Hi, we've got a new one. A company that builds case packers and end-of-line machines wants to sell a palletizer with them, under its own name: a cobot palletizer on a lift column, with a pallet place on either side, so that a full pallet can be swapped while the other fills. Plan on 300 a year. They pay about €45,000, so it has to leave our door for €25,000 in parts and labour.

What it has to do: cartons up to 20 kg, typically 400 x 340 x 280 mm, at 8 a minute, stacked to 2.2 m above the floor. Pallets are 1100 x 1300 x 150 mm. Cartons come from behind on a roller conveyor 645 mm high. Station and both pallets have to fit in 3.4 m of width and 2.0 m of depth (conveyor not counted). Keep it under 500 kg. It works beside people without a fence, in packing halls full of cardboard dust. If the power goes or someone hits the stop, arm and lift stay where they are. Sites give us single-phase 230 V through a blue 32 A plug, and we've promised at most 4.4 kW. They also have compressed air at 0.6 MPa, with 500 Nl/min to spare. The tool flange has to be ISO 9409-1-50-4-M6, because the customer has its own grippers too, but ours ships with one for cartons.

You know what we are: a fabrication and machining shop that buys in its castings and mouldings. I won't sign for any single tool above €15,000. And two fitters build all of these, so nothing that has to be shimmed or matched by hand.

---

**How far the shoulder has to travel**

The pallets fix the geometry. With a base 800 wide between them, each pallet's near edge lies 410 mm from the middle. The farthest carton centre is then 1340 mm out and 458 mm along, 1416 mm from the post. The gripper hangs plumb, 125 mm beyond the wrist and 170 mm to the side of the post's axis, so the wrist itself must reach 1281 mm out.

From wrist to foam face is 291 mm. A carton on the bare pallet puts the wrist at 150 + 280 + 291 = 721 mm. One whose top ends at 2200 mm, with 100 mm to come in over the layer below, puts it at 2591 mm. I take links of 828 and 750 mm, 1578 in all, and a shoulder at 1353 mm with the lift down. With 600 mm of stroke, 584 between the end switches, the bottom corner needs 1432 mm of arm and the top corner 1435. The two ends come out equal, and the arm is never quite straight.

I consider a fixed mast with the arm on a carriage. The near front cartons lie 38° forward of square, so the arm sweeps all but about 104° of the circle, and a mast up to the raised seat at 1743 mm would have to hide in that wedge with the operator's panel. A post that rises out of the cabinet leaves the whole circle free.

**What 20 kg at full stretch asks**

A bought arm of this payload would eat most of the €25,000, so we build the joints ourselves around bought gears, motors and bearings. The carton alone asks 20 x 9.81 x 1.70 = 334 N m of the shoulder. With gripper and arm my estimate is 677 N m, and 292 at the elbow. A size 40 strain-wave gear at 160:1 with a 2 kW motor gives 680 rated and 840 peak; a size 32 gives 310 and 459. The wrist holds some 28 kg of carton, gripper and last joint 125 mm from its first axis, about 34 N m, against 64 from a size 20. The base joint's motor holds no weight, but the joint uses the shoulder's module, so three sizes cover six joints. The shoulder's margin is thin. The next gear size would enlarge the housings and add weight, so I stay with size 40. If the weighed arm asks more than 680, the controller must keep 20 kg short of full stretch.

Level stacking could do without the fifth axis. It lets the carton lean into a fast swing, and it is one more small module.

Each joint is a cartridge that slides into a T-shaped housing. The housings are sand cast in A356 and then milled: at 300 to 900 a year of each size, die-casting tools would break the €15,000 limit. The blue ABS caps should be simple enough to mould within it. Output flanges are 7075, because the gear screws' heads would sink into 6061. The links are drawn 6061 tube, 120.65 and 95.25 mm in diameter with a 3.175 wall, bonded and cross-pinned to turned ends. At the shoulder the plain tube sees 677,000 / 33,500 = 20 MPa.

**Lifting 150 kg, and not dropping it**

Post, arm and carton come to about 150 kg, or 1470 N. On a screw with 10 mm lead, a 2.4 N m servo coupled directly would lift 2.4 x 0.9 x 2π / 0.01 = 1360 N, which is too little. A 2:1 toothed belt makes it 2700 N, which I rate at 2500, and 200 mm/s is still only 2400 rpm at the motor. The Ø25 screw hangs from a fixed bearing, so the load pulls it straight.

The belt could break, so a second brake sits on the screw itself. The load turns the screw with 1470 x 0.01 / 2π = 2.3 N m; the brake holds 6. In the arm, a spring brake behind each motor works through the gear: 8 N m x 160 is 1280 at the shoulder.

The post is 228.6 mm square steel tube on two size 25 rails. With the arm pointing away from them, arm and offset weight tilt it with about 1010 N m. The guide blocks stand 190 mm apart and take 2.7 kN each. To get that spacing the post goes down through the deck. Starting above it would leave about 90 mm and double the load. Welding pulls these plates, so the seats on column and post are ground and drilled only afterwards. Dowels locate one rail and its blocks; the other side is tightened as the post runs. Nobody shims anything.

**Base and cabinet**

The deck is 19.05 mm plate, about 154 kg, on purpose: the weight lies low. A rear cross tube behind the pallets widens the stance. With the tipping line about 0.55 m from the post, 450 kg gives 450 x 9.81 x 0.55 = 2430 N m against the arm's 677. Four floor anchors take the stops. The cabinet is 1.52 mm sheet, laser-cut and bent, which needs no tooling and saves mass where mass does no good. A felt wiper round the post and a filtered fan are there to keep the dust out.

**Holding cardboard**

Cups lose grip when one lands on the gap between flaps. A foam pad with 35 holes of 26 mm has 0.0186 m² of suction area: at 30 kPa it pulls 557 N, 2.8 times the carton's weight. Behind each hole a 1.5 mm port limits what an uncovered one leaks. The pad is 260 x 330, smaller than the carton, so it clears the neighbours. An ejector uses the air that is there and saves a pump.

Its hose is 20 mm thick and the wrist's centre tubes have a 9.7 mm bore, so it runs outside along the links in band clamps. Power and signals go inside, from board to board through centre tubes and links. The arm's bus is 48 V, so no mains voltage passes the post.

**Putting it together, and getting back in**

The lift is built complete and lowered into the deck; the cabinet goes over the post. The arm's foot bolts down with four M12 on a 155 mm square, which puts their heads 100.6 mm from the axis, just outside the joint's barrel, 99 mm in radius. That closes a docking connector underneath. The joint's branch covers one bolt at a time, so the joint is turned a quarter for the last. Then each joint and link screws onto the one before it, the caps close, the tool flange gets its front plate, and the gripper goes on last. A hatch on each side reaches the guides and the energy chain, and a lid in the top reaches belt and screw brake.

**Check against the brief**

- 20 kg: at the pallets the carton hangs at most 1.41 m out in the arm's plane. With the wrist's 28 kg 0.29 m further in, the shoulder's motor holds 677 - 28 x 9.81 x 0.29 = 597 of its 680 N m, met on paper. But the gears may average only 586, and 281 at the elbow, so the load over a cycle has to be worked out. At the full 1.70 m only 3 N m are to spare, less than the error of my estimate, and 163 are left for acceleration. To be tested there.
- Stack to 2.2 m: met, 1435 mm used of 1578 at the worst corner.
- Conveyor at 645 mm: met, the pick-up takes at most 1160 mm of arm, with the lift up.
- 8 a minute: a planned cycle to a low pallet position takes 6.5 s of movement, which leaves 1.0 s of the 7.5 for gripping and letting go. To be tested, above all at the far and top places. While someone is near, as at every pallet swap, the far places will miss it; whether the buyer can take that is still to be asked.
- Floor space: met, 3020 x 1794 mm of 3400 x 2000 with both pallets and the anchor feet. The scanners must fit in what is left.
- Mass: estimated at 430 kg. It could come out 40 higher, which leaves 30 under the 500 for safety nut, scanners and tank. To be weighed with them.
- Supply: 3.0 + 0.75 + 0.24 kW of output leaves 0.4 kW for losses within 4.4 kW, about 9%, if all three run flat out together. That is thin, so it is to be tested; if it draws more, the controller must hold the arm back while the lift runs. 4.4 kW is 19 A, which the plug carries.
- Air: met, 400 of the 500 Nl/min.
- Tool flange: met in bolt circle (50 mm), pilot (31.5), dowel (6) and rim (63). The last joint's output flange ends in a rim 74 mm across, where the standard has 63, and a tool that grips the rim wouldn't fit it. Turned down to 63, it would be cut into by the gear screws' holes. So a separate front plate, 12 mm thick, carries the 63 mm rim and the tool's threads. A spigot and a dowel place it, and eight M4 screws hold it.
- Holding on power loss: met at rest, by the brakes' ratings: 1280 N m against 677 at the shoulder, 640 against 292 at the elbow, 6 against 2.3 on the screw; how far a moving arm runs on is to be tested. Ball nut, screw and the arm's gears remain single load paths. A safety nut must catch the post if the ball nut fails; what stroke it costs has to be worked out, and so has what catches the load if the screw or a gear breaks.
- No fence: missed so far. Each joint senses torque, but contact forces are to be tested. The far places lie 2 m from the pick-up: out and back in 6.5 s is 0.6 m/s on average, too fast to hit anyone with 20 kg. Safety scanners that see round both stacks must bring the arm down to a safely monitored speed while someone is near, which costs rate and money; where they stand and how slow that speed is have to be worked out. The cabinet's scanner sockets can only stop it, and then no pallet could be swapped while the other fills. There is no vacuum tank, so a carton may drop if the air fails. A tank must hold it until the arm sets it down or, if a power cut stops arm and compressor alike, until everyone is clear of it, and the ejector must run on without power; the pad's leakage, still to be measured, sets the tank's size.
- Dust: to be tested.
- €25,000 and the tool limit: not costed; both need quotes before release. Our own joints, three shared sizes, sand castings and folded sheet serve them.
- Two fitters: nothing is shimmed, but their hours for 300 a year aren't worked out yet.

The outside hose is the part I trust least. Its loops limit how far the joints may really turn, and that needs a trial on the first arm.

The model that follows doesn't have the safety nut, scanners and tank yet. All three hold up its release.

design.py (build123d, millimetres) builds the pieces and their assembly, and ends with product, the parts list, where each made piece names the folder of its shop programs. Its other words: bodies: what moves as one, the first standing still; joins: how the copies of a body hold; joints: a tree, each at 0 in the pose drawn; stops: copies that meet at the end of a range; couples: gears, screws, belts and cables; cables: drawn only; order: each copy with the way it comes from, and how far; show: about six seconds of the product at work; beside: lies by the product; yearly: how many are made in a year; spec: the ratings, loads, sizes and flows of such a product; drives: what moves each axis; tools: tool points with their payload. Part 1 of 6:

FILE: design.py
"""Two-bay cobot palletizer: a six-axis arm with a foam vacuum gripper, on a lift post that rises out of its control cabinet."""

import math
from functools import cache

from build123d import *


# ------------------------------------------------------------------ base
DECK_W, DECK_L, DECK_T, DECK_Z = 800, 1620, 19.05, 128
UNDER_DECK = DECK_Z - DECK_T
TUBE_H, SIDE_TUBE_W, TUBE_WALL, TUBE_R = 101.6, 50.8, 3.175, 6
TUBE_Z = UNDER_DECK - TUBE_H / 2
END_PLATE_T, DUCT_L, DUCT_COVER_T, DUCT_SCREWS = 9.53, 780, 1.9, 84
REAR_TUBE_L = 1320
REAR_TUBE_Y, REAR_TUBE_Z = DECK_L + TUBE_H / 2, DECK_Z - TUBE_H / 2
ANCHOR_W, ANCHOR_T, ANCHOR_R, ANCHOR_FOOT, ANCHOR_SCREWS = 50, 7.94, 10, 72, (52, 88)
WELL_W, WELL_Y = 280, (835, 1250)  # the lift reaches down through the deck
BAY_W, BAY_Y = 280, (120, 660)  # opening under the electrics
SENSOR_X, SENSOR_BRACKET_T, SENSOR_SCREWS, SENSOR_LEAD_Y = 460, 6.35, 44, 1702  # each sensor looks out of the rear tube at a pallet's corner block
SENSOR_L, SENSOR_THREAD, SENSOR_SUNK = 52, 37, 2
EYE_X, EYE_W, EYE_H, EYE_T = 600, 50, 36, 7.94
PAN_RIM, PAN_Z = 10, 10  # closes the well from below

# ------------------------------------------------------------------ cabinet
CAB_W, CAB_L, CAB_TOP, CAB_KNEE, CAB_CHAMFER = 400, 1290, 935, 834, 32
SHEET, SHEET_R, CONSOLE_ANGLE = 1.52, 1.6, 50
CAB_H, FRONT_RETURN, REAR_FLANGE = CAB_TOP - SHEET - DECK_Z, 100, 26
BULKHEAD_Y = 700
DOOR_Y, DOOR_Z, DOOR_GAP, DOOR_RETURN = (140, 670), (165, 905), 3, 16
DOOR_SEAL_T, DOOR_SEAL_GAP, DOOR_STUD = 3, 2, (630, 240)
HINGE_OFF, HINGE_Z, LATCH_Y, LATCH_Z = 6, (280, 785), 182, 550
PANEL_HOLE, BUTTON_PITCH, BUTTON_ROWS = 22.5, 60, (40, 96)  # IEC 60947-5-1 mounting hole
SWITCH_Z, SWITCH_SCREWS, FILTER_Z, FILTER, FILTER_HOLE = 742, 48, 302, 148.5, 124
SOCKET_Y, SOCKET_Z, LAMP_X, LAMP_Y = 70, 156, 165, 470
SCREEN_W, SCREEN_H, SCREEN_T, SCREEN_UP, VESA = 316, 256, 38, 263, 100  # VESA 100
STAND_T, STAND_W, STAND_SCREWS = 4.76, 124, [(x, y) for x in (-45, 45) for y in (272, 312)]
BEAM_Y, BEAM_H = (255, 330), 25  # carries the stand under the top
BACKPLATE_T, BACKPLATE_OFF, BACKPLATE_Y, BACKPLATE_Z = 4.76, 20, (162, 662), (172, 898)
FLOOR_SCREWS = [(x, y) for x in (-165, 165) for y in (90, 660)] + [(x, 1272) for x in (-100, 100)]
COVER_SCREWS_Z = (170, 410, 650, 890)
HATCH_Y, HATCH_Z, HATCH_LAP, HATCH_SCREWS_Z = (728, 1150), (310, 880), 20, (320, 500, 690, 870)  # for greasing the guides and changing the energy chain
LID_Y, LID_SIZE = 1182, (310, 140)  # opening over the lift's drive: screw brake, bridge and belt come out upward
REAR_HATCH, REAR_HATCH_SIZE = (-20, 750), (230, 280)  # opening behind the servo
HATCH_STUD, SIDE_STUD, LID_STUD, LID_SIDE_STUD, REAR_HATCH_STUD, REAR_WALL_STUD = (1110, 760), (1195, 760), (-147, 1130), (1195, 860), (-110, 860), (-165, 860)  # ends of the covers' earth straps
RELEASE_KEY = (140, 225)  # on the top, beside the screen's stand

# Slotted cable ducts. Each is the middle of its base (on the backplate and the left side: y, z; on the bar and the rear wall: x, z), whether it stands upright, its length and its depth
DUCT_W, DUCT_WALL, DUCT_PITCH, DUCT_SLOT, DUCT_BEAD = 40, 2, 12.5, 8.5, 0.8
PLATE_DUCTS = {"Lower duct": (406, 500, False, 425, 80), "Upper duct": (410, 738, False, 500, 80), "Plate riser": (640, 504, True, 425, 80)}
SIDE_DUCTS = {"Power duct": (970, 210, False, 500, 40), "Signal duct": (970, 254, False, 500, 40), "Rear riser": (1265, 410, True, 250, 40), "Corner duct": (130, 440, True, 500, 40)}
DUCTS = {**PLATE_DUCTS, **SIDE_DUCTS, "Console duct": (50, 800, False, 250, 40), "Rear duct": (-12, 560, False, 275, 40)}
BAR_Y, BAR_H, BAR_T, BAR_R, BAR_FLANGE, DUCT_STUD = 111, 24, 3.04, 3.2, 25, 4  # the bar behind the console carries a duct

# ------------------------------------------------------------------ lift (all but the post's top is hidden)
STROKE, POST, POST_WALL, POST_R, POST_Y, POST_Z, POST_TOP = 600, 228.6, 4.76, 7, 960, 30, 1143
PLATE_T, CAP_PLATE_T, CHEEK_T, WELD_STOCK = 12.7, 19.05, 9.53, 0.45
GROUND_T, POST_CAP_T = PLATE_T - WELD_STOCK, CAP_PLATE_T - WELD_STOCK  # column and post are welded, stress-relieved and straightened; only then are their seats ground and drilled
RAIL_STOCK, RAIL_PAD, PAD_RISE, CHEEK_SET = 15.88, (66, 100), 1, 6  # the rails' pads are milled from this plate after welding, and nothing stands in front of them
GUSSET_TOP, GUSSET_SCREWS, GUSSET_DOWELS = 420, [(y, z) for y in (1160, 1194) for z in (190, 290, 390)], [(1177, z) for z in (240, 340)]
CARRIAGE_W, CARRIAGE_H, BLOCK_Z = 244, 280, (75, 265)
RAIL_X, RAIL_Z, RAIL_L, RAIL_PITCH, GUIDE_H, BLOCK_HOLES = 85, 28, 884, 60, 36, (57, 45)  # size 25 profile rail
CARRIAGE_Y = POST_Y + POST / 2 + GROUND_T
RAIL_Y = CARRIAGE_Y + GUIDE_H
COLUMN_W, COLUMN_Z, COLUMN_TOP, COLUMN_BACK, HEAD_Z = 254, 20, 916, 1232, 800
COLUMN_FOOT_W, COLUMN_FOOT_Y, COLUMN_BOLT_X, COLUMN_BOLTS_Y = 36, 980, 162, (1002, 1072, 1142, 1212)
SCREW_Y, SCREW_LEAD, NUT_Z, BRACKET_W, BRACKET_H, BUFFER_T = 1182, 10, 70, 70, 60, 10
MOTOR_X, PULLEY_TEETH, BELT_PITCH, BELT_Z, BELT_W = 82.4, (26, 52), 5, 830, 15  # HTD 5M
END_SWITCH_Z = (NUT_Z + 8, NUT_Z + BRACKET_H + STROKE - 8)
CHAIN_R, CHAIN_X, CHAIN_Z, CHAIN_END = 75, (65, -85), (845, 235), (84, 30, 25)  # energy chain: its fixed and its moving end
CHAIN_Y = (BULKHEAD_Y + SHEET + POST_Y - POST / 2) / 2
POST_INLET_X, POST_INLET_Z, BUS_INLET = (CHAIN_X[1], -50), 295, (CHAIN_X[0], 885)  # glands of the post and of the bulkhead

# ------------------------------------------------------------------ arm
FOOT_SQUARE, FOOT_PLATE, FOOT_H, FOOT_BOLTS, FOOT_RELIEF, FOOT_GLAND_Z = 185, 48, 102, 155, (116, 8), 63
FOOT_BORE, FOOT_WEB, DOCK_D, DOCK_CIRCLE, DOCK_FLANGE, DOCK_VACUUM_X = 100, 14, 62, 76, (86, 3), 18  # the docking connector between post and arm
UPPER_ARM, FOREARM, UPPER_TUBE, FORE_TUBE, LINK_WALL = 828, 750, 120.65, 95.25, 3.175
BASE_ANGLE, SHOULDER_ANGLE, FOREARM_ANGLE = 20, 27.2, -104.2
ELBOW_STEP, ELBOW_END, ELBOW_LIP = 82, 106, 140
GASKET_T, GASKET_GAP, CAP_BOSS, CAP_DRAFT, CAP_SCREW_ANGLES = 2, 1.4, 12, 1, (60, 180, 300)
FIT, GLUE_GAP, HUB_FIT, END_GAP = 0.06, 0.2, 0.03, 0.2
SEAL_LIP, SEAL_RIM = 0.2, 0.1  # how far a shaft seal presses into its shaft and its bore
BEARING_PRESS = 0.01  # k5 on the shaft, M7 in the bore; both rings of a main bearing are tight, so it has C3 clearance
PILOT_FIT, PUSH_FIT = 0.02, 0.01  # the fits that centre the wave generator in its gear: within 0.03 in all
O_RING_SQUEEZE, O_RING_GROOVE, GAUGE_HOLE = 0.25, 1.35, 1.6  # by the cord's diameter; the hole of the torque sensor's lead
TOOL_NOSE, TOOL_CIRCLE, TOOL_PILOT, TOOL_RIM = 22, 50, 31.5, 63  # ISO 9409-1-50-4-M6
TOOL_PLATE_T, TOOL_SCREW_CIRCLE, TOOL_SCREW_SUNK = 12, 46, 5  # the front plate, which ends in that rim
HOSE, BAND_W, UPPER_BANDS, FORE_BANDS, HOSE_OFF = 20, 14, (266, 597), (258, 555), 30
BOARD_T, BOARD_TURN, BOARD_SCREW_ANGLES, NOTCH_ANGLES, SOCKET_H = 1.6, 45, (0, 90, 180, 270), (45, 135, 225, 315), 10
BRANCH_PLUG_ANGLE, TUBE_PLUG_ANGLE, MOTOR_LEAD_ANGLE, BRAKE_LEAD_ANGLE, GAUGE_LEAD_ANGLE, HEAD_ANGLES = 45, 225, 135, 315, 292.5, (45, 225)
CARRIER_T, PAD_T, PAD_GAP, HEAD_WINDOW, SPRING_GAP, KEY_PLAY = 4, 0.5, 0.4, 10, 1.5, 0.05
SIGNAL_PLUG, BUSH_T, READ_GAP = (5, 7, 3.5), 1, 0.3
CLOCK_ANGLE, CLOCK_PIN, BOARD_PIN_ANGLES, BOARD_PIN = 342, (3, 16), (18, 198), (2.5, 6)  # dowels from motor housing to carrier, and from carrier to board
MASTERING_HOLE = (3, 2)  # a two-pin gauge in the holes on both sides of a joint sets its zero
BUSES = {"Large": dict(plug=28, core=6, signal=4.5, amps=80, arch=22), "Small": dict(plug=15, core=2.8, signal=3.5, amps=25, arch=13)}  # two power cores of 10 or 2.5 mm2, and a signal cable
CAP_HEAD = {3: (5.5, 2.5), 4: (7, 3), 5: (8.5, 4), 6: (10, 5), 8: (13, 6), 10: (16, 8), 12: (18, 10)}


class Joint:
    """One size of joint module. z runs along its axis from the gear's seat toward the cap."""

    def __init__(self, **sizes):
        self.__dict__.update(sizes)
        self.z_flex = -self.flange_t
        self.z_ring = self.z_flex - self.flex_t
        self.z_front = self.z_ring - self.ring_w
        self.z_inner = self.z_front - self.ring_gap
        self.z_spline = self.z_inner - self.spline_w
        self.z_out = self.z_spline - self.plate
        self.z_nose = self.z_spline - 1 - self.nose_seal[2]
        self.z_tube = self.z_nose - 2 - self.tube_seat
        self.z_stack = self.front_wall + 2 + self.turns
        self.z_abut = self.front_wall - 2
        self.z_main = self.z_abut - self.main[2]
        self.z_seal = self.z_main - 6
        self.z_boss = self.z_seal - self.shaft_seal[2]
        self.z_pilot = self.z_flex - self.pilot
        self.z_shield = self.z_stack + self.stack + self.turns + 3
        self.z_brake = self.z_shield + self.shield_t
        self.z_register = self.z_brake - 2
        self.z_encoder = self.z_brake + self.brake_h + 1
        self.z_carrier = self.z_encoder + 8
        self.z_board = self.z_carrier + CARRIER_T + PAD_GAP
        self.z_top = self.z_branch + self.top
        self.z_spacer = self.z_top - CAP_BOSS - self.cap_spacer
        self.z_rim = self.z_branch + self.rim
        self.out = self.z_branch - self.z_out
        self.board_circle = (self.motor + self.stator) / 2
        self.z_keys = (self.z_spline + self.spline_w / 2, self.z_brake + self.brake_h / 2)
        self.boss = CAP_HEAD[self.small_m][0]
        self.gauge_lead = self.motor / 2 + 1
        self.motor_plug = (1.4 * self.phase[0], 3 * self.phase[0], self.lead[2] + 4)
        self.phase_r = (self.board - self.motor_plug[0]) / 2
        self.signal_r = (self.board - SIGNAL_PLUG[0]) / 2 - 0.5


LARGE = Joint(  # J1, J2: size 40 gear; the motor gives 6 N m at 3200 rpm
    name="Large", barrel=198, wall=7, lip=182, step=80, z_branch=32, branch=156, face=127, blend=8, top=136, rim=62, slant=13, cap_wall=3, cap_round=9,
    shoulder=16, throat=142, ledge=150, window=(56, 49), cap_circle=166, cap_m=4, cap_spacer=90,
    gear=170, race=144, cup=100, spline=135, flange_t=7, flex_t=5, ring_w=26, ring_gap=2, spline_w=24, gear_circle=158, gear_screw=(6, 50), out_circle=120, out_screw=(8, 50), count=12,
    flange=146, plate=12, web=11, spigot=140, spigot_l=24, recess=88, radial=(8, 20), radials=12, clock=15, key_pin=(6, 12, 2.5), seal_w=9, tube=(26.9, 2.9), tube_seat=14, tube_bearing=(25, 32, 4),
    motor=134, stator=115, rotor=72, front_wall=10, turns=8, stack=42, shield_t=11, shaft_bore=28.575, cam_seat=38, rotor_seat=49, collar=55,
    main=(45, 58, 7), shaft_seal=(42, 62, 7), snap=(1.5, 2.3, 0.75), pilot=2.4, o_rings=((145.5, 1.5), (104, 1.5)),
    nose_seal=(35, 47, 7), bearing=(40, 52, 7), brake=96, brake_h=25, brake_circle=84, small_m=4, tracks=(23, 29), lead=(53, 5.5, 4.2), phase=(10, 3.6), key=(3, 12),
    board=136, socket_r=53, notch=(28, 48, 5), plugs={TUBE_PLUG_ANGLE: "Large", BRANCH_PLUG_ANGLE: "Large"}, ratio=160, rated=680, peak=840, speed=120)
MEDIUM = Joint(  # J3: size 32 gear; the motor gives 2.7 N m at 3200 rpm
    name="Medium", barrel=168, wall=6.5, lip=154, step=72, z_branch=23, branch=138, face=102, blend=4.5, top=122, rim=50, slant=17, cap_wall=3, cap_round=9,
    shoulder=14, throat=112, ledge=122, window=(44, 39), cap_circle=138, cap_m=4, cap_spacer=90,
    gear=142, race=120, cup=80, spline=110, flange_t=6, flex_t=5, ring_w=22, ring_gap=2, spline_w=20, gear_circle=132, gear_screw=(5, 45), out_circle=97, out_screw=(6, 40), count=12,
    flange=122, plate=10, web=10, spigot=116, spigot_l=17, recess=72, radial=(6, 20), radials=12, clock=15, key_pin=(6, 12, 2.5), seal_w=8, tube=(22.225, 2.4), tube_seat=11, tube_bearing=(20, 27, 4),
    motor=102, stator=85, rotor=54, front_wall=9, turns=7, stack=26, shield_t=11, shaft_bore=25.4, cam_seat=33, rotor_seat=43.5, collar=48,
    main=(40, 52, 7), shaft_seal=(38, 55, 7), snap=(1.5, 2.3, 0.75), pilot=2.4, o_rings=((121.5, 1.5), (84, 1.5)),
    nose_seal=(30, 42, 7), bearing=(35, 47, 7), brake=70, brake_h=23, brake_circle=61, small_m=4, tracks=(20, 26), lead=(38.5, 4.2, 2.9), phase=(7.5, 2.6), key=(3, 12),
    board=104, socket_r=41, notch=(26, 36, 5), plugs={BRANCH_PLUG_ANGLE: "Large", TUBE_PLUG_ANGLE: "Small"}, ratio=160, rated=310, peak=459, speed=120)
SMALL = Joint(  # J4 to J6: size 20 gear; the motor gives 0.8 N m at 3600 rpm
    name="Small", barrel=104, wall=5, lip=99, step=50, z_branch=19, branch=95, face=64, blend=4, top=116, rim=42, slant=13, cap_wall=2.5, cap_round=7,
    shoulder=10, throat=78, ledge=79, window=(38, 31), cap_circle=85, cap_m=3, cap_spacer=80,
    gear=90, race=77, cup=50, spline=70, flange_t=4, flex_t=4, ring_w=15, ring_gap=1, spline_w=12, gear_circle=84, gear_screw=(3, 30), out_circle=62, out_screw=(3, 25), count=16,
    flange=78, plate=6, web=6, spigot=74, spigot_l=12, recess=40, radial=(4, 20), radials=8, clock=0, key_pin=(4, 10, 1.5), seal_w=5, tube=(12.7, 1.5), tube_seat=7, tube_bearing=(12, 18, 4),
    motor=72, stator=60, rotor=36, front_wall=8, turns=5, stack=25, shield_t=10, shaft_bore=14.287, cam_seat=19, rotor_seat=28, collar=32,
    main=(25, 37, 7), shaft_seal=(22, 40, 7), snap=(1.2, 1.75, 0.5), pilot=1.6, o_rings=((78, 0.8), (54, 1)),
    nose_seal=(17, 26, 5), bearing=(20, 32, 7), brake=48, brake_h=18, brake_circle=41, small_m=3, tracks=(15.5, 21.5), lead=(26.8, 3.2, 2), phase=(5, 1.6), key=(2, 6),
    board=75, socket_r=29, notch=(16, 26, 3.5), plugs={BRANCH_PLUG_ANGLE: "Small", TUBE_PLUG_ANGLE: "Small"}, ratio=120, rated=64, peak=113, speed=180)

# ------------------------------------------------------------------ gripper
STEM_L, STEM_D, STEM_BORE, STEM_FLANGE, STEM_FOOT, STEM_CIRCLE = 128, 30, 16, (63, 10), (42, 20), 28
GRIP_W, GRIP_L, GRIP_H, GRIP_R = 260, 330, 32, 5
GRIP_WALL, GRIP_RIB, GRIP_RIBS, CELL_R, GRIP_SCREW_INSET = 4, 3, (42, 53), 18, 6
GRIP_ROOF, FITTING_ROOF, THIN_ROOF = 8, 6, 3  # under the stem, under the fittings, elsewhere
PLATE_RIM, PLATE_RIB, PLATE_RIB_X, CHANNEL_DEPTH, CHANNEL_R = 11, 4, 21, 6.5, 10
GRIP_GASKET_T, GRIP_GASKET_GAP, GRIP_PLATE_T, FOAM_T, PORT_PITCH, PORTS, PORT_D, FOAM_HOLE = 1.5, 1.25, 9.53, 25, 42, (5, 7), 1.5, 26
GRIP_ELBOWS, MANIFOLD, MANIFOLD_INLET, MANIFOLD_OUTLET, FITTING_Z = [(-66, -95), (66, -95)], (0, 75), 30, (10, 14), 13

# ------------------------------------------------------------------ what the station works on
PALLET_W, PALLET_L, PALLET_H, PALLET_X, PALLET_Y = 1100, 1300, 150, 960, 952
CARTON_W, CARTON_L, CARTON_H, CARTON_WALL = 335, 392, 280, 4
CONVEYOR_X, CONVEYOR_Y, CONVEYOR_W, CONVEYOR_L, CONVEYOR_H = -58, 1790, 520, 1060, 645

# ------------------------------------------------------------------ holes and threads
PITCH = {3: 0.5, 4: 0.7, 5: 0.8, 6: 1, 8: 1.25, 10: 1.5, 12: 1.75}
CLEARANCE = {3: 3.4, 4: 4.5, 5: 5.5, 6: 6.6, 8: 9, 10: 11, 12: 13.5}
COUNTERBORE = {3: 6.2, 4: 8, 5: 10, 6: 11, 8: 14}
SINK, SUNK, POINT = 2.24, 0.1, 0.3  # countersunk head by thread size; how far it lies under the face; a drill's point by its diameter
UP, DOWN, LEFT, RIGHT, FRONT, BACK = (0, 0, 1), (0, 0, -1), (-1, 0, 0), (1, 0, 0), (0, -1, 0), (0, 1, 0)
ON_FLOOR = (Align.CENTER, Align.CENTER, Align.MIN)
sin, cos, tan = (lambda a, f=f: f(math.radians(a)) for f in (math.sin, math.cos, math.tan))


def polar(r, angle, z=0):
    return (r * cos(angle), r * sin(angle), z)


def around(count, first=0):
    return [first + 360 * k / count for k in range(count)]


def grid(xs, ys):
    return [(x, y) for x in xs for y in ys]


def both(v):
    return (-v, v)


def span(ends):
    return sum(ends) / 2, ends[1] - ends[0]


def hole(at, along, d, depth, **more):
    """A drilled hole, at its full diameter to depth."""
    return dict(at=tuple(at), along=tuple(along), d=d, depth=depth, **more)


def tapped(at, along, m, length, through=False, pitch=None):
    """A thread; the drill goes three pitches further."""
    lead = pitch or PITCH[m]
    return hole(at, along, round(m - lead + 0.01, 1), length + 3 * lead, tap=m, tap_depth=length + 2 * lead * through, **({"pitch": pitch} if pitch else {}))


def countersunk(at, along, m, depth):
    return hole(at, along, CLEARANCE[m], depth, countersink=round(SINK * m + 2 * SUNK, 2))


def dowel_seat(at, along, d, depth):
    """Reamed, for a dowel that is pressed in."""
    return hole(at, along, d - 0.2, depth, ream=d - 0.02)


def dowel_hole(at, along, d, depth):
    """Reamed, for a dowel that slides in."""
    return hole(at, along, d - 0.2, depth, ream=d + 0.03)


def drill(holes):
    """Takes the holes out of the part that is being built."""
    kinds = {}
    for h in holes:
        kinds.setdefault(tuple((k, v) for k, v in h.items() if k not in ("at", "along")), []).append(Plane(h["at"], z_dir=h["along"]))
    for kind, planes in kinds.items():
        h = dict(kind)
        r = h.get("ream", h["d"]) / 2
        mouth = [(r, 0)]
        if "tap" in h:
            mouth = [(h["tap"] / 2, 0), (h["tap"] / 2, h["tap_depth"]), (r, h["tap_depth"])]
        if "countersink" in h:
            mouth = [(h["countersink"] / 2, 0), (r, h["countersink"] / 2 - r)]
        tool = turned([(0, 0), *mouth, (r, h["depth"]), (0, h["depth"] + (0 if h.get("angle") == 180 else POINT * h["d"]))])
        with Locations(*planes):
            add(tool, mode=Mode.SUBTRACT)


def threads(holes):
    """The tapped holes of a bought part, as the product lists them."""
    return [{"male": False, "d": h["tap"], "pitch": h.get("pitch") or PITCH[h["tap"]], "from": h["at"], "to": tuple(Vector(h["at"]) + Vector(h["along"]) * h["tap_depth"])} for h in holes if "tap" in h]


def male(d, pitch, z0, z1):
    return [{"male": True, "d": d, "pitch": pitch, "from": (0, 0, z0), "to": (0, 0, z1)}]


# ------------------------------------------------------------------ sketches that many pieces share
def chamfered(points):
    """Corners (r, z), or (r, z, c) with a chamfer of c."""
    out = []
    for before, (r, z, *c), after in zip(points[-1:] + points, points, points[1:] + points[:1]):
        for other in (before, after) if c else ():
            k = c[0] / math.dist(other[:2], (r, z))
            out.append((r + (other[0] - r) * k, z + (other[1] - z) * k))
        out += [] if c else [(r, z)]
    return out


def section(points, plane=Plane.XZ):
    """A closed outline through the points: the half section of a turned piece, or the face of a plate."""
    with BuildSketch(plane) as sketch:
        with BuildLine():
            Polyline(*chamfered(points), close=True)
        make_face()
    return sketch.sketch


def turned(points):
    with BuildPart() as part:
        revolve(section(points), Axis.Z)
    return part.part


def ring(inside, outside, z0, z1):
    return turned([(inside / 2, z0), (outside / 2, z0), (outside / 2, z1), (inside / 2, z1)])


def strip(path, t, r, plane=Plane.XY):
    """The section of a bent sheet: path is its outside, and turns left at each bend unless the point has a third number."""
    points = [Vector(p[0], p[1]) for p in path]
    ways = [(b - a).normalized() for a, b in zip(points, points[1:])]
    lefts = [Vector(-w.Y, w.X) for w in ways]
    with BuildSketch(plane) as sketch:
        with BuildLine():
            ends = []
            for off in (0, t):
                last = start = points[0] + lefts[0] * off
                for k in range(1, len(points) - 1):
                    side = 1 if len(path[k]) == 2 else -1
                    middle = (lefts[k - 1] + lefts[k]).normalized()
                    reach = r + t if side > 0 else r
                    centre = points[k] + middle * (side * reach / middle.dot(lefts[k]))
                    arc = [centre - way * (side * reach - off) for way in (lefts[k - 1], middle, lefts[k])]
                    Line(last, arc[0])
                    ThreePointArc(*arc)
                    last = arc[2]
                Line(last, points[-1] + lefts[-1] * off)
                ends.append((start, points[-1] + lefts[-1] * off))
            for a, b in zip(*ends):
                Line(a, b)
        make_face()
    return sketch.sketch


def block(x0, x1, y0, y1, z0, z1, mode=Mode.ADD):
    with Locations(((x0 + x1) / 2, (y0 + y1) / 2, (z0 + z1) / 2)):
        Box(abs(x1 - x0), abs(y1 - y0), abs(z1 - z0), mode=mode)


def pins(points, d, z0, z1, mode=Mode.ADD):
    with Locations(*[(p[0], p[1], z0) for p in points]):
        Cylinder(d / 2, z1 - z0, align=ON_FLOOR, mode=mode)


def hexagon(across, z0, z1, mode=Mode.ADD):
    extrude(section([polar(across / 2 / cos(30), a)[:2] for a in around(6)], Plane.XY.offset(z0)), z1 - z0, dir=UP, mode=mode)


def box_tube(w, h, wall, r, length, holes=()):
    with BuildPart() as part:
        with BuildSketch():
            RectangleRounded(w, h, r)
            RectangleRounded(w - 2 * wall, h - 2 * wall, r - wall, mode=Mode.SUBTRACT)
        extrude(amount=length)
        drill(holes)
    return part.part


# ------------------------------------------------------------------ standard parts
@cache
def make_cap_screw(m, length):  # ISO 4762
    head, key = CAP_HEAD[m]
    with BuildPart() as part:
        revolve(section([(0, -length), (m / 2, -length, min(0.12 * m, 0.6)), (m / 2, 0), (head / 2, 0), (head / 2, m, m / 10), (0, m)]), Axis.Z)
        hexagon(key, 0.45 * m, m, Mode.SUBTRACT)
    return part.part


@cache
def make_button_screw(m, length):  # ISO 7380
    head, key, h = {3: 5.7, 4: 7.6, 5: 9.5, 6: 10.5}[m], {3: 2, 4: 2.5, 5: 3, 6: 4}[m], 0.55 * m
    with BuildPart() as part:
        with BuildSketch(Plane.XZ):
            with BuildLine():
                Polyline(*[(0.22 * head, h), (0, h), (0, -length), (0.38 * m, -length), (m / 2, 0.12 * m - length), (m / 2, 0), (head / 2, 0), (head / 2, 0.15 * h)])
                ThreePointArc((head / 2, 0.15 * h), (0.39 * head, 0.68 * h), (0.22 * head, h))
            make_face()
        revolve(axis=Axis.Z)
        hexagon(key, 0.4 * h, h, Mode.SUBTRACT)
    return part.part


@cache
def make_sunk_screw(m, length):  # ISO 10642
    head = SINK * m
    with BuildPart() as part:
        revolve(section([(0, -length), (m / 2, -length, min(0.1 * m, 0.6)), (m / 2, (m - head) / 2), (head / 2, 0), (0, 0)]), Axis.Z)
        hexagon({4: 2.5, 5: 3, 6: 4, 8: 5}[m], -0.44 * m, 0, Mode.SUBTRACT)
    return part.part


@cache
def make_dowel(d, length):  # ISO 2338
    lead = min(d / 10, 0.6)
    return turned([(0, 0), (d / 2, 0, lead), (d / 2, length, lead), (0, length)])


@cache
def make_grooved_pin(d, length):  # ISO 8744; its three grooves are left out
    return make_dowel(d, length)


@cache
def make_snap_ring(d, sizes, inside):
    """A lugless ring for a shaft or a bore of d; sizes: its thickness, its width and the depth of its groove."""
    t, width, depth = sizes
    ends = (d + 2 * (depth - width), d + 2 * depth) if inside else (d - 2 * depth, d + 2 * (width - depth))
    with BuildPart() as part:
        add(ring(*ends, -t, 0))
        block(0, d, *both(d / 6 if inside else 1), -t, 0, Mode.SUBTRACT)
    return part.part


@cache
def make_o_ring(inside, cord):
    """Lies on the floor of its groove, z = 0, and is drawn round, into the face that squeezes it."""
    with BuildPart() as part:
        with Locations((0, 0, cord / 2)):
            Torus((inside + cord) / 2, cord / 2)
    return part.part


def o_ring_groove(inside, cord, z, way):
    """Cuts the groove into the face at z; way points into the metal."""
    ends = sorted((z, z + way * cord * (1 - O_RING_SQUEEZE)))
    add(ring(inside + cord * (1 - O_RING_GROOVE), inside + cord * (1 + O_RING_GROOVE), *ends), mode=Mode.SUBTRACT)


@cache
def make_washer():  # ISO 7089 M10
    return ring(10.5, 20, 0, 2)


CLINCH_HOLE = {4: 5.4, 5: 6.4}


@cache
def make_clinch_nut(m):
    body = {4: 7.9, 5: 8.7}[m]
    return turned([(m / 2, -0.9), (CLINCH_HOLE[m] / 2, -0.9), (CLINCH_HOLE[m] / 2, 0), (body / 2, 0), (body / 2, 2), (m / 2, 2)])


STANDOFF_HOLE = 8.7


@cache
def make_standoff():
    return ring(6, STANDOFF_HOLE, 0, BACKPLATE_OFF)


def make_stud(m, length):  # self-clinching, with a flush head
    return turned([(0, 0), (m / 2, 0), (m / 2, length, m / 10), (0, length)])


TOOTHED_T, BONDED_T = 0.8, 1


def make_toothed_washer(m):  # DIN 6798 A
    return ring(m + 0.4, 2 * m - 1, 0, TOOTHED_T)


def make_bonded_seal():  # for M6
    return ring(6, 11, 0, BONDED_T)


def key_plane(r, z, width):
    """The floor of a keyway on the +x side of a shaft; DIN 6885."""
    return Plane((r - 0.6 * width, 0, z), x_dir=UP, z_dir=RIGHT)


@cache
def make_key(width, length):  # DIN 6885 A
    with BuildPart() as part:
        with BuildSketch():
            SlotOverall(length - 0.1, width - 0.02)
        extrude(amount=width)
    return part.part


def keyway(r, z, width, length):
    with BuildSketch(key_plane(r, z, width)) as slot:
        SlotOverall(length, width)
    extrude(slot.sketch, width, mode=Mode.SUBTRACT)


def keyed(hub, r, width):
    """A bought hub with the keyway in its bore."""
    with BuildPart() as part:
        add(hub)
        block(0, r + 0.4 * width + 0.2, *both(width / 2), -200, 200, Mode.SUBTRACT)
    return part.part


def make_nut(m):  # ISO 4032
    return make_ring_nut(m, *{4: (7, 3.2), 6: (10, 5.2)}[m])


def spacer_thread(m, length):
    return [tapped((0, 0, length), DOWN, m, 2.5 * m)]


@cache
def make_spacer(m, length, stud):
    """Hexagon spacer, male below and female above."""
    with BuildPart() as part:
        hexagon({3: 5, 4: 7}[m], 0, length)
        revolve(section([(0, -stud), (m / 2, -stud, 0.4), (m / 2, 0), (0, 0)]), Axis.Z)
        drill(spacer_thread(m, length))
    return part.part


def ball_track(r, width):
    """The balls are drawn as a ridge of the inner ring, in the groove of the outer one."""
    return [(r, 0), (r, 0.3 * width), (r + 0.2 * width, 0.5 * width), (r, 0.7 * width), (r, width)]


@cache
def make_inner_ring(bore, outside, width):
    land = bore + 0.32 * (outside - bore)
    return turned([(bore / 2, 0, 0.3), *ball_track(land / 2, width), (bore / 2, width, 0.3)])


@cache
def make_outer_ring(bore, outside, width):
    inside = bore + 0.32 * (outside - bore) + 0.4
    return turned([(outside / 2, 0, 0.3), (outside / 2, width, 0.3), *ball_track(inside / 2, width)[::-1]])


# ================================================================== the arm
def rim_plane(j, off=0):
    """The slanted face between a housing and its cap."""
    return Plane((0, 0, j.z_rim), x_dir=(cos(j.slant), 0, sin(j.slant)), z_dir=(-sin(j.slant), 0, cos(j.slant))).offset(off)


def branch_plane(j, x=0):
    return Plane((x, 0, j.z_branch), x_dir=BACK, z_dir=RIGHT)


def mouth(j, elbow=False):
    """A casting's lower end: where its barrel steps in, the lip's diameter, and its face."""
    return (j.z_branch - ELBOW_STEP, ELBOW_LIP, j.z_branch - ELBOW_END) if elbow else (j.z_branch - j.step, j.lip, j.z_out + 1)


def housing_skin(j, elbow=False, more=0):
    """Barrel and branch, blended; with more, both run on past their faces."""
    z_step, lip, z_end = mouth(j, elbow)
    drop = (j.barrel - lip) / 4
    with BuildPart() as part:
        with Locations((0, 0, j.z_branch)):
            Cylinder(j.barrel / 2, 2 * j.barrel, rotation=(0, 0, 180))
        with Locations(branch_plane(j)):
            Cylinder(j.branch / 2, j.face + more, align=ON_FLOOR)
        fillet(part.edges().filter_by(GeomType.BSPLINE), j.blend)
        revolve(section([(j.barrel, z_step), (j.barrel / 2, z_step), (lip / 2, z_step - drop), (lip / 2, z_end - more), (0, z_end - more), (0, -2 * j.barrel), (j.barrel, -2 * j.barrel)]), Axis.Z, mode=Mode.SUBTRACT)
        split(bisect_by=rim_plane(j, more), keep=Keep.BOTTOM)
    return part.part


def ledge_is_bored(j):
    """As cast, the ledge for the cap's spacers needs 5 mm of room round the motor."""
    return j.ledge - j.motor < 10


def room_profile(j, elbow=False, stock=0):
    """The inside of a casting along its axis; with stock, as the core leaves it."""
    z_step, _, z_end = mouth(j, elbow)
    inside, ledge = j.barrel / 2 - j.wall, j.ledge / 2
    rise = 0.3 * (inside - ledge)
    more = stock * ledge_is_bored(j)
    upper = [(inside, j.z_spacer - 10 - rise), (ledge - more, j.z_spacer - 10 + 0.3 * more), (ledge - more, j.z_spacer + 0.5 - 0.3 * more), (inside, j.z_spacer + 0.5 + rise), (inside, j.z_top)]
    if elbow:
        seat = (j.spigot + FIT) / 2 - stock
        return [(seat, z_end - 40), (seat, z_step - 2 - 12 * stock / (inside - seat - stock)), (inside, z_step + 10), *upper]
    seat, throat = (j.gear + FIT) / 2 - stock, j.throat / 2 - stock
    return [(seat, z_end - 40), (seat, -stock * 2), (throat, -stock), (throat, j.shoulder - 2 - 0.3 * stock), (inside, j.shoulder - 2 + 0.3 * (inside - j.throat / 2)), *upper]


def room(j, points):
    """A room that the core leaves, with its corners rounded."""
    with BuildPart() as part:
        with BuildSketch(Plane.YZ) as half:
            add(section(points, Plane.XY))
            fillet([v for v in half.vertices() if abs(v.X - j.barrel / 2 + j.wall) < 0.01 and v.Y < j.z_rim - 5], 3)
        revolve(axis=Axis.Z)
    return part.part


def branch_room(j, elbow=False, more=0):
    """The pocket of the branch, down to the barrel's wall, and the window for the cable."""
    with BuildPart() as part:
        with Locations(branch_plane(j)):
            Cylinder(j.spigot / 2 - 3, j.face + more, align=ON_FLOOR)
        Cylinder(j.barrel / 2 - (j.wall + 20 if elbow else 2), 4 * j.barrel, rotation=(0, 0, 180), mode=Mode.SUBTRACT)
        if not elbow:
            with Locations(Plane((j.throat / 2 - 12, 0, j.window[1]), x_dir=BACK, z_dir=RIGHT)):
                Cylinder(j.window[0] / 2, j.face - j.throat / 2 + 6, align=ON_FLOOR)
    return part.part


def socket_plane(j, at_mouth=False):
    """The face of a socket, in the branch or in the elbow's mouth. z points out of it, and x to its keyway."""
    face = Plane((0, 0, mouth(j, True)[2]), x_dir=RIGHT, z_dir=DOWN) if at_mouth else branch_plane(j, j.face)
    return Plane(face.location * Rot(0, 0, j.clock))


def socket_planes(j, elbow=False):
    return [socket_plane(j)] + [socket_plane(j, True)] * elbow


def radial_angles(j):
    """The screws round a spigot; its key pin stands at 0, between two of them or in the place of one."""
    return [a for a in around(j.radials, 180 / j.radials - j.clock) if a]


def radial_holes(j, outside, plane):
    """Countersunk holes round a socket, for the screws that go into the spigot in it."""
    return [countersunk(plane.from_local_coords(polar(outside / 2, a, -j.spigot_l / 2)), plane.from_local_coords(polar(-1, a)) - plane.origin, j.radial[0], (outside - j.spigot) / 2 + 2) for a in radial_angles(j)]


def spigot_holes(j, z, through=None):
    """Threads for those screws, and the seat of the key pin."""
    m, (pin, length, _) = j.radial[0], j.key_pin
    return [tapped(polar(j.spigot / 2, a, z), polar(-1, a), m, through or {8: 15, 6: 11, 4: 12}[m], bool(through)) for a in radial_angles(j)] + [dowel_seat((j.spigot / 2, 0, z), LEFT, pin, through + 2 if through else length)]


def key_notch(j):
    """The keyway of a socket: the radius at which its round end begins, its width and its depth."""
    pin, _, proud = j.key_pin
    return j.spigot / 2 + proud, pin + KEY_PLAY, (j.spigot_l + pin) / 2 + 1


def spacer_seats(j):
    return [hole(polar(j.cap_circle / 2, a, j.z_spacer + 7), DOWN, 2 * j.cap_m + 0.6, 7, angle=180) for a in CAP_SCREW_ANGLES]


def housing_holes(j, elbow=False):
    holes = radial_holes(j, j.branch, socket_plane(j)) + [hole((j.face - 4, 0, j.z_branch + j.branch / 2), DOWN, *MASTERING_HOLE)]
    holes += [tapped(polar(j.cap_circle / 2, a, j.z_spacer), DOWN, j.cap_m, 13, True) for a in CAP_SCREW_ANGLES]
    if elbow:
        return holes + radial_holes(j, ELBOW_LIP, socket_plane(j, True))
    return holes + [tapped(polar(j.gear_circle / 2, a), UP, j.gear_screw[0], j.shoulder + 2, True) for a in gear_angles(j)] + [hole((j.lip / 2, 0, mouth(j)[2] + 5), LEFT, *MASTERING_HOLE)]


def gear_angles(j):
    return around(j.count, 180 / j.count)


@cache
def housing(j, elbow=False):
    """T-shaped casting: the cartridge goes in at its lower end, the next link into its branch."""
    profile = room_profile(j, elbow)
    z_end, seat = mouth(j, elbow)[2], profile[0][0]
    socket, floor = (j.spigot + FIT) / 2, j.face - j.spigot_l - 1
    with BuildPart() as part:
        add(housing_skin(j, elbow))
        add(room(j, [(0, z_end - 1), (seat + 1.5, z_end - 1), (seat, z_end + 0.5), *profile[1:], (0, j.z_top)]), mode=Mode.SUBTRACT)
        add(branch_room(j, elbow, 1), mode=Mode.SUBTRACT)
        with Locations(branch_plane(j)):
            add(turned([(0, floor), (socket, floor), (socket, j.face - 0.5), (socket + 1.5, j.face + 1), (0, j.face + 1)]), mode=Mode.SUBTRACT)
        end, width, depth = key_notch(j)
        for plane in socket_planes(j, elbow):
            with BuildSketch(plane):
                SlotCenterPoint((end - 4, 0), (end, 0), width)
            extrude(amount=-depth, mode=Mode.SUBTRACT)
        drill(housing_holes(j, elbow) + spacer_seats(j))
    return part.part


def cap_body(j, inside=False):
    """The cap as a solid cup that runs on below its rim, or the room in it."""
    off = j.cap_wall if inside else 0
    low = j.z_rim - j.barrel / 2 * tan(j.slant) - 10
    with BuildPart() as part:
        revolve(section([(0, low), (j.barrel / 2 - off + (j.z_rim - low) * tan(CAP_DRAFT), low), (j.barrel / 2 - off - (j.top - j.rim - off) * tan(CAP_DRAFT), j.z_top - off), (0, j.z_top - off)]), Axis.Z)
        fillet(part.edges().filter_by(GeomType.CIRCLE).sort_by(Axis.Z)[-1], j.cap_round - off)
        floor, well = j.z_top - CAP_BOSS, COUNTERBORE[j.cap_m] / 2
        tie = extrude(section([(-1.9, floor + 2), (1.9, floor + 2), (2.2, j.z_top), (-2.2, j.z_top)], Plane.YZ.offset(well)), 20, dir=RIGHT, mode=Mode.PRIVATE)
        with PolarLocations(j.cap_circle / 2, len(CAP_SCREW_ANGLES), CAP_SCREW_ANGLES[0]):
            if inside:
                add(turned([(0, floor), (well + 2, floor), (well + 2.4, j.z_top), (0, j.z_top)]), mode=Mode.SUBTRACT)
                add(tie, mode=Mode.SUBTRACT)
            else:
                add(turned([(0, floor), (CLEARANCE[j.cap_m] / 2, floor), (CLEARANCE[j.cap_m] / 2 + 0.05, floor + 2), (well, floor + 2), (well + 0.3, j.z_top + 1), (0, j.z_top + 1)]), mode=Mode.SUBTRACT)
    return part.part


@cache
def cap(j):
    with BuildPart() as part:
        add(cap_body(j))
        add(cap_body(j, True), mode=Mode.SUBTRACT)
        split(bisect_by=rim_plane(j, GASKET_GAP), keep=Keep.TOP)
    return part.part


@cache
def cap_gasket(j):
    with BuildPart() as part:
        with BuildSketch():
            Ellipse((j.barrel / 2 - 0.3) / cos(j.slant), j.barrel / 2 - 0.3)
            Ellipse((j.barrel / 2 - j.wall) / cos(j.slant), j.barrel / 2 - j.wall, mode=Mode.SUBTRACT)
        extrude(amount=GASKET_T)
    return part.part


def abutment(bearing):
    """The bore of a shoulder that bears on a bearing's outer ring only."""
    return bearing[1] / 2 - 0.2 * (bearing[1] - bearing[0])


def flange_profile(j, tool=False):
    end = j.z_out - (TOOL_NOSE if tool else j.spigot_l)
    back, tube, nose = j.z_spline + j.plate / 3, j.tube_bearing[0] / 2, j.nose_seal[1] / 2
    front = [(tube + 1.5, j.z_tube), (tube + 1.5, end + 7), (TOOL_PILOT / 2, end + 7), (TOOL_PILOT / 2, end, 0.5)] if tool else [(j.recess / 2, j.z_tube), (j.recess / 2, end, 0.5)]
    return [(tube, j.z_tube), *front, (j.spigot / 2, end, 0.8), (j.spigot / 2, j.z_out), (j.flange / 2, j.z_out, 0.5), (j.flange / 2, back, 0.3), ((j.spline + FIT) / 2, back, 0.5), ((j.spline + FIT) / 2, j.z_spline),
            (nose, j.z_spline, 0.5), (nose, j.z_nose), (abutment(j.nose_seal), j.z_nose), (abutment(j.nose_seal), j.z_nose - 2), (tube, j.z_nose - 2, 0.15)]


def flange_holes(j, tool=False, base=False):
    m, end = j.out_screw[0], j.z_out - (TOOL_NOSE if tool else j.spigot_l)
    holes = [hole(polar(j.out_circle / 2, a, end), UP, COUNTERBORE[m], j.z_spline - j.web - end, angle=180) for a in gear_angles(j)]
    holes += [hole(polar(j.out_circle / 2, a, j.z_spline - j.web), UP, CLEARANCE[m], j.web + 0.5) for a in gear_angles(j)]
    if tool:
        return holes + [tapped((*p, end), UP, 4, 10) for p in TOOL_SCREW_POINTS] + [dowel_seat(polar(TOOL_SCREW_CIRCLE / 2, 180, end), UP, 4, 6)]
    if base:
        return holes + [tapped(polar(j.out_circle / 2, a, end), UP, 8, 19) for a in radial_angles(j)] + [hole(polar(j.out_circle / 2, 0, end), UP, 7.8, 14, ream=8.03)]
    return holes + spigot_holes(j, j.z_out - j.spigot_l / 2)


@cache
def output_flange(j, tool=False, base=False):
    """Screwed to the circular spline; carries the centre tube, and the seal round the shaft's nose."""
    with BuildPart() as part:
        revolve(section(flange_profile(j, tool)), Axis.Z)
        drill(flange_holes(j, tool, base))
    return part.part


def snap_groove(j):
    """The z of both walls of the grooves in front of the main bearing."""
    return j.z_main - j.snap[0] - 0.1, j.z_main


def motor_housing_profile(j, groove=True):
    """Its pilot centres it in the gear. The main bearing goes in from the gear's side, against a shoulder that takes the wave generator's thrust, and the seal follows it."""
    seat, seal, lip, end = j.main[1] / 2, j.shaft_seal[1] / 2, abutment(j.main), j.z_shield + 3
    bore, pilot, boss, (front, back) = (j.stator + FIT) / 2, (j.race - PILOT_FIT) / 2, seal + 3, snap_groove(j)
    snap = [(seat, back), (seat + j.snap[2], back), (seat + j.snap[2], front), (seat, front)] * groove
    nose = [(seal, j.z_boss, 0.5), (boss, j.z_boss, 0.5), (boss, j.z_pilot), (pilot, j.z_pilot, 0.4), (pilot, j.z_flex)]
    return [(lip, j.z_abut), (seat, j.z_abut), *snap, (seat, j.z_seal, 0.4), (seal, j.z_seal), *nose, (j.gear / 2, j.z_flex, 0.3), (j.gear / 2, 0, 0.8), (j.motor / 2, 0), (j.motor / 2, end, 0.5), (bore, end, 0.5),
            (bore, j.z_stack), (bore - 1.5, j.z_stack), (bore - 1.5, j.front_wall), (lip, j.front_wall)]


CLOCK_SEAT, CLOCK_PASSAGE = 7, 3.2  # the dowel passes freely through the shield, which its spigot locates


def motor_housing_holes(j):
    return ([hole(polar(j.gear_circle / 2, a, j.z_flex), UP, CLEARANCE[j.gear_screw[0]], j.flange_t + 0.5) for a in gear_angles(j)]
            + [hole(polar(j.gauge_lead, GAUGE_LEAD_ANGLE, j.z_pilot), UP, GAUGE_HOLE, 0.5 - j.z_pilot)]
            + [tapped(polar(j.board_circle / 2, a, j.z_shield + 3), DOWN, j.small_m, 12) for a in BOARD_SCREW_ANGLES + NOTCH_ANGLES]
            + [dowel_seat(polar(j.board_circle / 2, CLOCK_ANGLE, j.z_shield + 3), DOWN, CLOCK_PIN[0], CLOCK_SEAT)])


@cache
def motor_housing(j):
    with BuildPart() as part:
        revolve(section(motor_housing_profile(j)), Axis.Z)
        drill(motor_housing_holes(j))
    return part.part


def shield_profile(j):
    """The tail bearing slides in it, against a wave spring; its rear step centres the board's carrier."""
    seat, lip, z, spigot = (j.bearing[1] + PILOT_FIT) / 2, abutment(j.bearing), j.z_shield, (j.stator + FIT - PUSH_FIT) / 2
    floor = z + j.bearing[2] + SPRING_GAP
    return [(lip, floor), (seat, floor), (seat, z, 0.5), (spigot, z, 0.5), (spigot, z + 3), (j.motor / 2, z + 3, 0.3), (j.motor / 2, j.z_register, 0.3),
            ((j.stator - HUB_FIT) / 2, j.z_register), ((j.stator - HUB_FIT) / 2, j.z_brake, 0.4), (lip, j.z_brake, 0.3)]


BRAKE_ANGLES = (15, 105, 195, 285)


def beside_axis(r, side, angle, z):
    """A point at r along the ray at this angle, moved sideways."""
    return tuple(Vector(polar(r, angle, z)) + Vector(polar(side, angle + 90)))


def phase_sides(j):
    return [k * j.phase[0] for k in (-1, 0, 1)]


def shield_holes(j):
    return ([hole(polar(j.board_circle / 2, a, j.z_register), DOWN, CLEARANCE[j.small_m], j.shield_t - 4.5) for a in BOARD_SCREW_ANGLES + NOTCH_ANGLES]
            + [hole(beside_axis(j.lead[0], side, MOTOR_LEAD_ANGLE, j.z_brake), DOWN, j.lead[1], j.shield_t + 0.5) for side in phase_sides(j)]
            + [tapped(polar(j.brake_circle / 2, a, j.z_brake), DOWN, j.small_m, j.shield_t, True) for a in BRAKE_ANGLES]
            + [hole(polar(j.board_circle / 2, CLOCK_ANGLE, j.z_register), DOWN, CLOCK_PASSAGE, j.shield_t - 4.5)])


@cache
def bearing_shield(j):
    with BuildPart() as part:
        revolve(section(shield_profile(j)), Axis.Z)
        drill(shield_holes(j))
    return part.part


def shaft_profile(j, stock=0, groove=True):
    """From the nose: seal, wave generator, seal, snap ring and main bearing, rotor, collar, tail bearing, brake hub, encoder ring. Up to the collar each seat is larger than the one before it, so nothing is drawn over a seal's track.
    stock: what the lathe leaves on the seats that are ground."""
    nose, cam, track = j.nose_seal[0] / 2 + stock, (j.cam_seat - PUSH_FIT) / 2 + stock, j.shaft_seal[0] / 2 + stock
    main, tail, hub, rotor = (j.main[0] + BEARING_PRESS) / 2 + stock, (j.bearing[0] + BEARING_PRESS) / 2 + stock, (j.cam_seat - HUB_FIT) / 2 + stock, j.rotor_seat / 2
    stack_end, end, (front, back), root = j.z_stack + j.stack, j.z_encoder + 4, snap_groove(j), j.main[0] / 2 - j.snap[2]
    snap = [(main, front), (root, front), (root, back), (main, back)] * groove
    return [(j.shaft_bore / 2, j.z_nose), (nose, j.z_nose, 0.4), (nose, j.z_spline - 1), (cam, j.z_spline - 1, 0.3), (cam, j.z_inner - 2), (track - stock - 0.5, j.z_inner - 2), (track, j.z_inner - 0.5 + 3 * stock),
            (track, j.z_seal), (main, j.z_seal, 0.5), *snap, (main, j.z_abut), (rotor, j.z_abut, 0.3),
            (rotor, stack_end), (j.collar / 2, stack_end, 0.3), (j.collar / 2, stack_end + 3, 0.3), (tail + 1.7 - stock, stack_end + 3), (tail + 1.7 - stock, j.z_shield), (tail, j.z_shield), (tail, j.z_brake + 1.5), (hub, j.z_brake + 2),
            (hub, j.z_encoder, 0.3), (nose, j.z_encoder), (nose, end, 0.4), (j.shaft_bore / 2, end)]


@cache
def motor_shaft(j):
    with BuildPart() as part:
        revolve(section(shaft_profile(j)), Axis.Z)
        for z in j.z_keys:
            keyway(j.cam_seat / 2, z, *j.key)
    return part.part

def centre_tube_profile(j):
    """A journal with a shoulder at each end: one for the flange, one for the encoder ring and the bearing."""
    inside, outside, journal = j.tube[0] / 2 - j.tube[1], j.tube[0] / 2, (j.tube_bearing[0] - HUB_FIT) / 2
    front, rear, end = j.z_nose - 2, j.z_encoder + 5, j.z_board + 3
    return [(inside, j.z_tube), (journal, j.z_tube, 0.3), (journal, front), (outside, front), (outside, rear), (journal, rear), (journal, end, 0.3), (inside, end)]


@cache
def centre_tube(j):
    """Guards the cable, and brings the output's angle back to the board."""
    with BuildPart() as part:
        revolve(section(centre_tube_profile(j)), Axis.Z)
    return part.part


def carrier_profile(j, rim=False):
    """With rim: as turned, with the ring that the board's four bosses are milled from."""
    seat, skirt, top = (j.tube_bearing[1] + HUB_FIT) / 2, j.stator / 2, j.z_carrier + CARRIER_T
    table = [(j.motor / 2, j.z_board), (skirt - 0.5, j.z_board), (skirt - 0.5, top)] if rim else [(j.motor / 2, top)]
    return [(seat, j.z_carrier, 0.4), (skirt, j.z_carrier), (skirt, j.z_register, 0.4), (j.motor / 2, j.z_register, 0.3), *table, (seat, top)]


def carrier_holes(j):
    return ([hole(polar(j.board_circle / 2, a, j.z_register), UP, CLEARANCE[j.small_m], j.z_board - j.z_register + 0.1, angle=180) for a in BOARD_SCREW_ANGLES]
            + [hole(polar(r, a, j.z_carrier), UP, HEAD_WINDOW, CARRIER_T + 0.1, angle=180) for r, a in zip(j.tracks, HEAD_ANGLES)]
            + [dowel_hole(polar(j.board_circle / 2, CLOCK_ANGLE, j.z_register), UP, CLOCK_PIN[0], 6)]
            + [dowel_seat(polar(j.board_circle / 2, a, j.z_carrier + CARRIER_T), DOWN, BOARD_PIN[0], BOARD_PIN[1] - 2) for a in BOARD_PIN_ANGLES])


def carrier_notches(j):
    """Room for the leads, the pins of the plugs and the heads of the shield's screws."""
    width, floor, corner = j.notch
    with BuildSketch() as notches:
        with PolarLocations(floor + 20, len(NOTCH_ANGLES), NOTCH_ANGLES[0]):
            RectangleRounded(40, width, corner)
    return notches.sketch


@cache
def board_carrier(j):
    """A table on four legs. It leads the board's heat into the housing, and holds the centre tube's bearing on the axis. The board is screwed down on four bosses, so the pad beside them bears no preload."""
    with BuildPart() as part:
        revolve(section(carrier_profile(j)), Axis.Z)
        pins([polar(j.board_circle / 2, a) for a in BOARD_SCREW_ANGLES], j.boss, j.z_carrier, j.z_board)
        extrude(carrier_notches(j), j.z_board, mode=Mode.SUBTRACT)
        drill(carrier_holes(j))
    return part.part


@cache
def thermal_pad(j):
    with BuildPart() as part:
        with BuildSketch():
            Circle(j.motor / 2)
            Circle(board_bore(j) / 2, mode=Mode.SUBTRACT)
            add(carrier_notches(j), mode=Mode.SUBTRACT)
            with Locations(*[polar(r, a)[:2] for r, a in zip(j.tracks, HEAD_ANGLES)]):
                Circle(HEAD_WINDOW / 2, mode=Mode.SUBTRACT)
            for angles, d in ((BOARD_SCREW_ANGLES, j.boss + 1), (BOARD_PIN_ANGLES, BOARD_PIN[0] + 1)):
                with PolarLocations(j.board_circle / 2 + 5, len(angles), angles[0]):
                    SlotCenterToCenter(10, d, mode=Mode.SUBTRACT)
        extrude(amount=PAD_T)
    return part.part


def board_bore(j):
    return j.tube_bearing[0] + 5


def board_hole(j):
    return {3: 3.2, 4: 4.3}[j.small_m]


def on_board(r, angle):
    return polar(r, angle - BOARD_TURN)[:2]


def board_pin_holes(j):
    return [(*on_board(j.board_circle / 2, a), BOARD_PIN[0] + 0.05) for a in BOARD_PIN_ANGLES]


def power_holes(j):
    """In the board: plus and minus of the inlet and of the outlet, and the motor's three phases; (x, y, d)."""
    plugs = [[(on_board(j.socket_r, a)[0], y, round(BUSES[bus]["plug"] / 7, 1)) for y in both(-0.32 * BUSES[bus]["plug"])] for a, bus in j.plugs.items()]
    return *plugs, [(x, j.phase_r, j.phase[1]) for x in phase_sides(j)]


@cache
def drive_board(j):
    with BuildPart() as part:
        with BuildSketch():
            Circle(j.board / 2)
            Circle(board_bore(j) / 2, mode=Mode.SUBTRACT)
            with Locations(*[on_board(j.board_circle / 2, a) for a in BOARD_SCREW_ANGLES]):
                Circle(board_hole(j) / 2, mode=Mode.SUBTRACT)
            for x, y, d in sum(power_holes(j), board_pin_holes(j)):
                with Locations((x, y)):
                    Circle(d / 2, mode=Mode.SUBTRACT)
        extrude(amount=BOARD_T)
    return part.part


# Bought parts of a joint. The gear is a hat-type strain-wave unit with its crossed roller bearing. It comes sealed within itself, with an O-ring groove in each mounting face, inside the screws.
def race(j, off):
    z, v = (j.z_front + j.z_ring) / 2, j.ring_w / 12
    return [(j.race / 2 + off, z - v), (j.race / 2 + off + v, z), (j.race / 2 + off, z + v)]


@cache
def make_roller_outer(j):
    with BuildPart() as part:
        revolve(section([(j.race / 2, j.z_front), *race(j, 0), (j.race / 2, j.z_ring), (j.gear / 2, j.z_ring, 0.3), (j.gear / 2, j.z_front, 0.5)]), Axis.Z)
        pins([polar(j.gear_circle / 2, a) for a in gear_angles(j)], CLEARANCE[j.gear_screw[0]], j.z_front, j.z_ring, Mode.SUBTRACT)
    return part.part


def roller_threads(j):
    return [tapped(polar(j.out_circle / 2, a, j.z_inner), UP, j.out_screw[0], j.out_screw[1] - j.web - j.spline_w + 2) for a in gear_angles(j)]


@cache
def make_roller_inner(j):
    with BuildPart() as part:
        revolve(section([(j.race / 2 - 0.1, j.z_inner), *race(j, -0.1), (j.race / 2 - 0.1, j.z_ring - 1), (j.cup / 2 + 2, j.z_ring - 1), (j.cup / 2 + 2, j.z_inner)]), Axis.Z)
        drill(roller_threads(j))
    return part.part


CUP_WALL = 0.8


@cache
def make_flexspline(j):
    r, hat = j.cup / 2, j.race / 2
    with BuildPart() as part:
        revolve(section([(r, j.z_spline + 1), (r + CUP_WALL, j.z_spline + 1), (r + CUP_WALL, j.z_ring), (j.gear / 2, j.z_ring), (j.gear / 2, j.z_flex), (hat, j.z_flex), (hat, j.z_ring + CUP_WALL), (r, j.z_ring + CUP_WALL)]), Axis.Z)
        pins([polar(j.gear_circle / 2, a) for a in gear_angles(j)], CLEARANCE[j.gear_screw[0]], j.z_ring, j.z_flex, Mode.SUBTRACT)
        o_ring_groove(*j.o_rings[0], j.z_flex, -1)
    return part.part


@cache
def make_circular_spline(j):
    r = j.cup / 2 + CUP_WALL + 0.1
    with BuildPart() as part:
        revolve(section([(r, j.z_spline), (j.spline / 2, j.z_spline, 0.5), (j.spline / 2, j.z_inner), (r, j.z_inner)]), Axis.Z)
        pins([polar(j.out_circle / 2, a) for a in gear_angles(j)], CLEARANCE[j.out_screw[0]], j.z_spline, j.z_inner, Mode.SUBTRACT)
        o_ring_groove(*j.o_rings[1], j.z_spline, 1)
    return part.part


@cache
def make_wave_generator(j):
    bore, r, z0, z1, dish = j.cam_seat / 2, j.cup / 2 - 0.1, j.z_spline + 2, j.z_inner - 2, j.spline_w / 6
    cam = turned([(bore, z0), (bore + 4, z0), (bore + 5, z0 + dish), (0.72 * r, z0 + dish), (0.76 * r, z0), (r, z0), (r, z1), (0.76 * r, z1), (0.72 * r, z1 - dish), (bore + 5, z1 - dish), (bore + 4, z1), (bore, z1, 0.4)])
    return keyed(cam, bore, j.key[0])


@cache
def make_torque_sensor(j):
    return ring(j.cup + 6, j.race - 0.4, j.z_ring + CUP_WALL, j.z_ring + CUP_WALL + 1)


GAUGE_LEAD = 1.2


@cache
def make_lead_potting(j):
    """Fills the hole round the torque sensor's lead, which is itself blocked between its cores."""
    return ring(GAUGE_LEAD + 0.02, GAUGE_HOLE, j.z_pilot, 0)


@cache
def make_stator(j):
    bore, r, z0, z1 = j.rotor / 2 + 0.6, j.stator / 2, j.z_stack, j.z_stack + j.stack
    return turned([(bore, z0), (bore + 1.5, z0), (bore + 1.5, z0 - j.turns, 2), (r - 2, z0 - j.turns, 2), (r - 2, z0), (r, z0, 0.4), (r, z1), (r - 2, z1), (r - 2, z1 + j.turns, 1), (bore + 1.5, z1 + j.turns, 2), (bore + 1.5, z1), (bore, z1)])


@cache
def make_rotor(j):
    bore, z0, z1 = (j.rotor_seat + FIT) / 2, j.z_stack, j.z_stack + j.stack
    return turned([(bore, z0), (j.rotor / 2, z0), (j.rotor / 2, z1), (bore, z1, 0.4)])


@cache
def make_lip_seal(shaft, bore, width):
    r0, r1 = shaft / 2 - SEAL_LIP, bore / 2 + SEAL_RIM
    return turned([(r0 + 0.8, 0), (r1, 0), (r1, width, 0.4), (r1 - 1.5, width), (r1 - 1.5, 1.5), (r0 + 2, 1.5), (r0 + 2, 0.8 * width), (r0, 0.8 * width), (r0, 0.5 * width)])


def brake_disc(j):
    return j.cam_seat / 2 + 3, j.brake_circle / 2 - j.small_m / 2 - 2, j.z_brake + 4, j.z_brake + 7


@cache
def make_brake(j):
    hub, r, z0, z1 = brake_disc(j)
    top = j.z_brake + j.brake_h
    with BuildPart() as part:
        revolve(section([(hub + 1, j.z_brake), (j.brake / 2, j.z_brake), (j.brake / 2, top, 0.8), (hub + 1, top), (hub + 1, z1 + 0.1), (r + 0.5, z1 + 0.1), (r + 0.5, z0 - 0.1), (hub + 1, z0 - 0.1)]), Axis.Z)
        pins([polar(j.brake_circle / 2, a) for a in BRAKE_ANGLES], CLEARANCE[j.small_m], j.z_brake, top, Mode.SUBTRACT)
    return part.part


@cache
def make_brake_disc(j):
    hub, r, z0, z1 = brake_disc(j)
    disc = turned([(j.cam_seat / 2, z0 - 2, 0.2), (hub, z0 - 2), (hub, z0), (r, z0), (r, z1), (hub, z1), (hub, j.z_encoder), (j.cam_seat / 2, j.z_encoder)])
    return keyed(disc, j.cam_seat / 2, j.key[0])
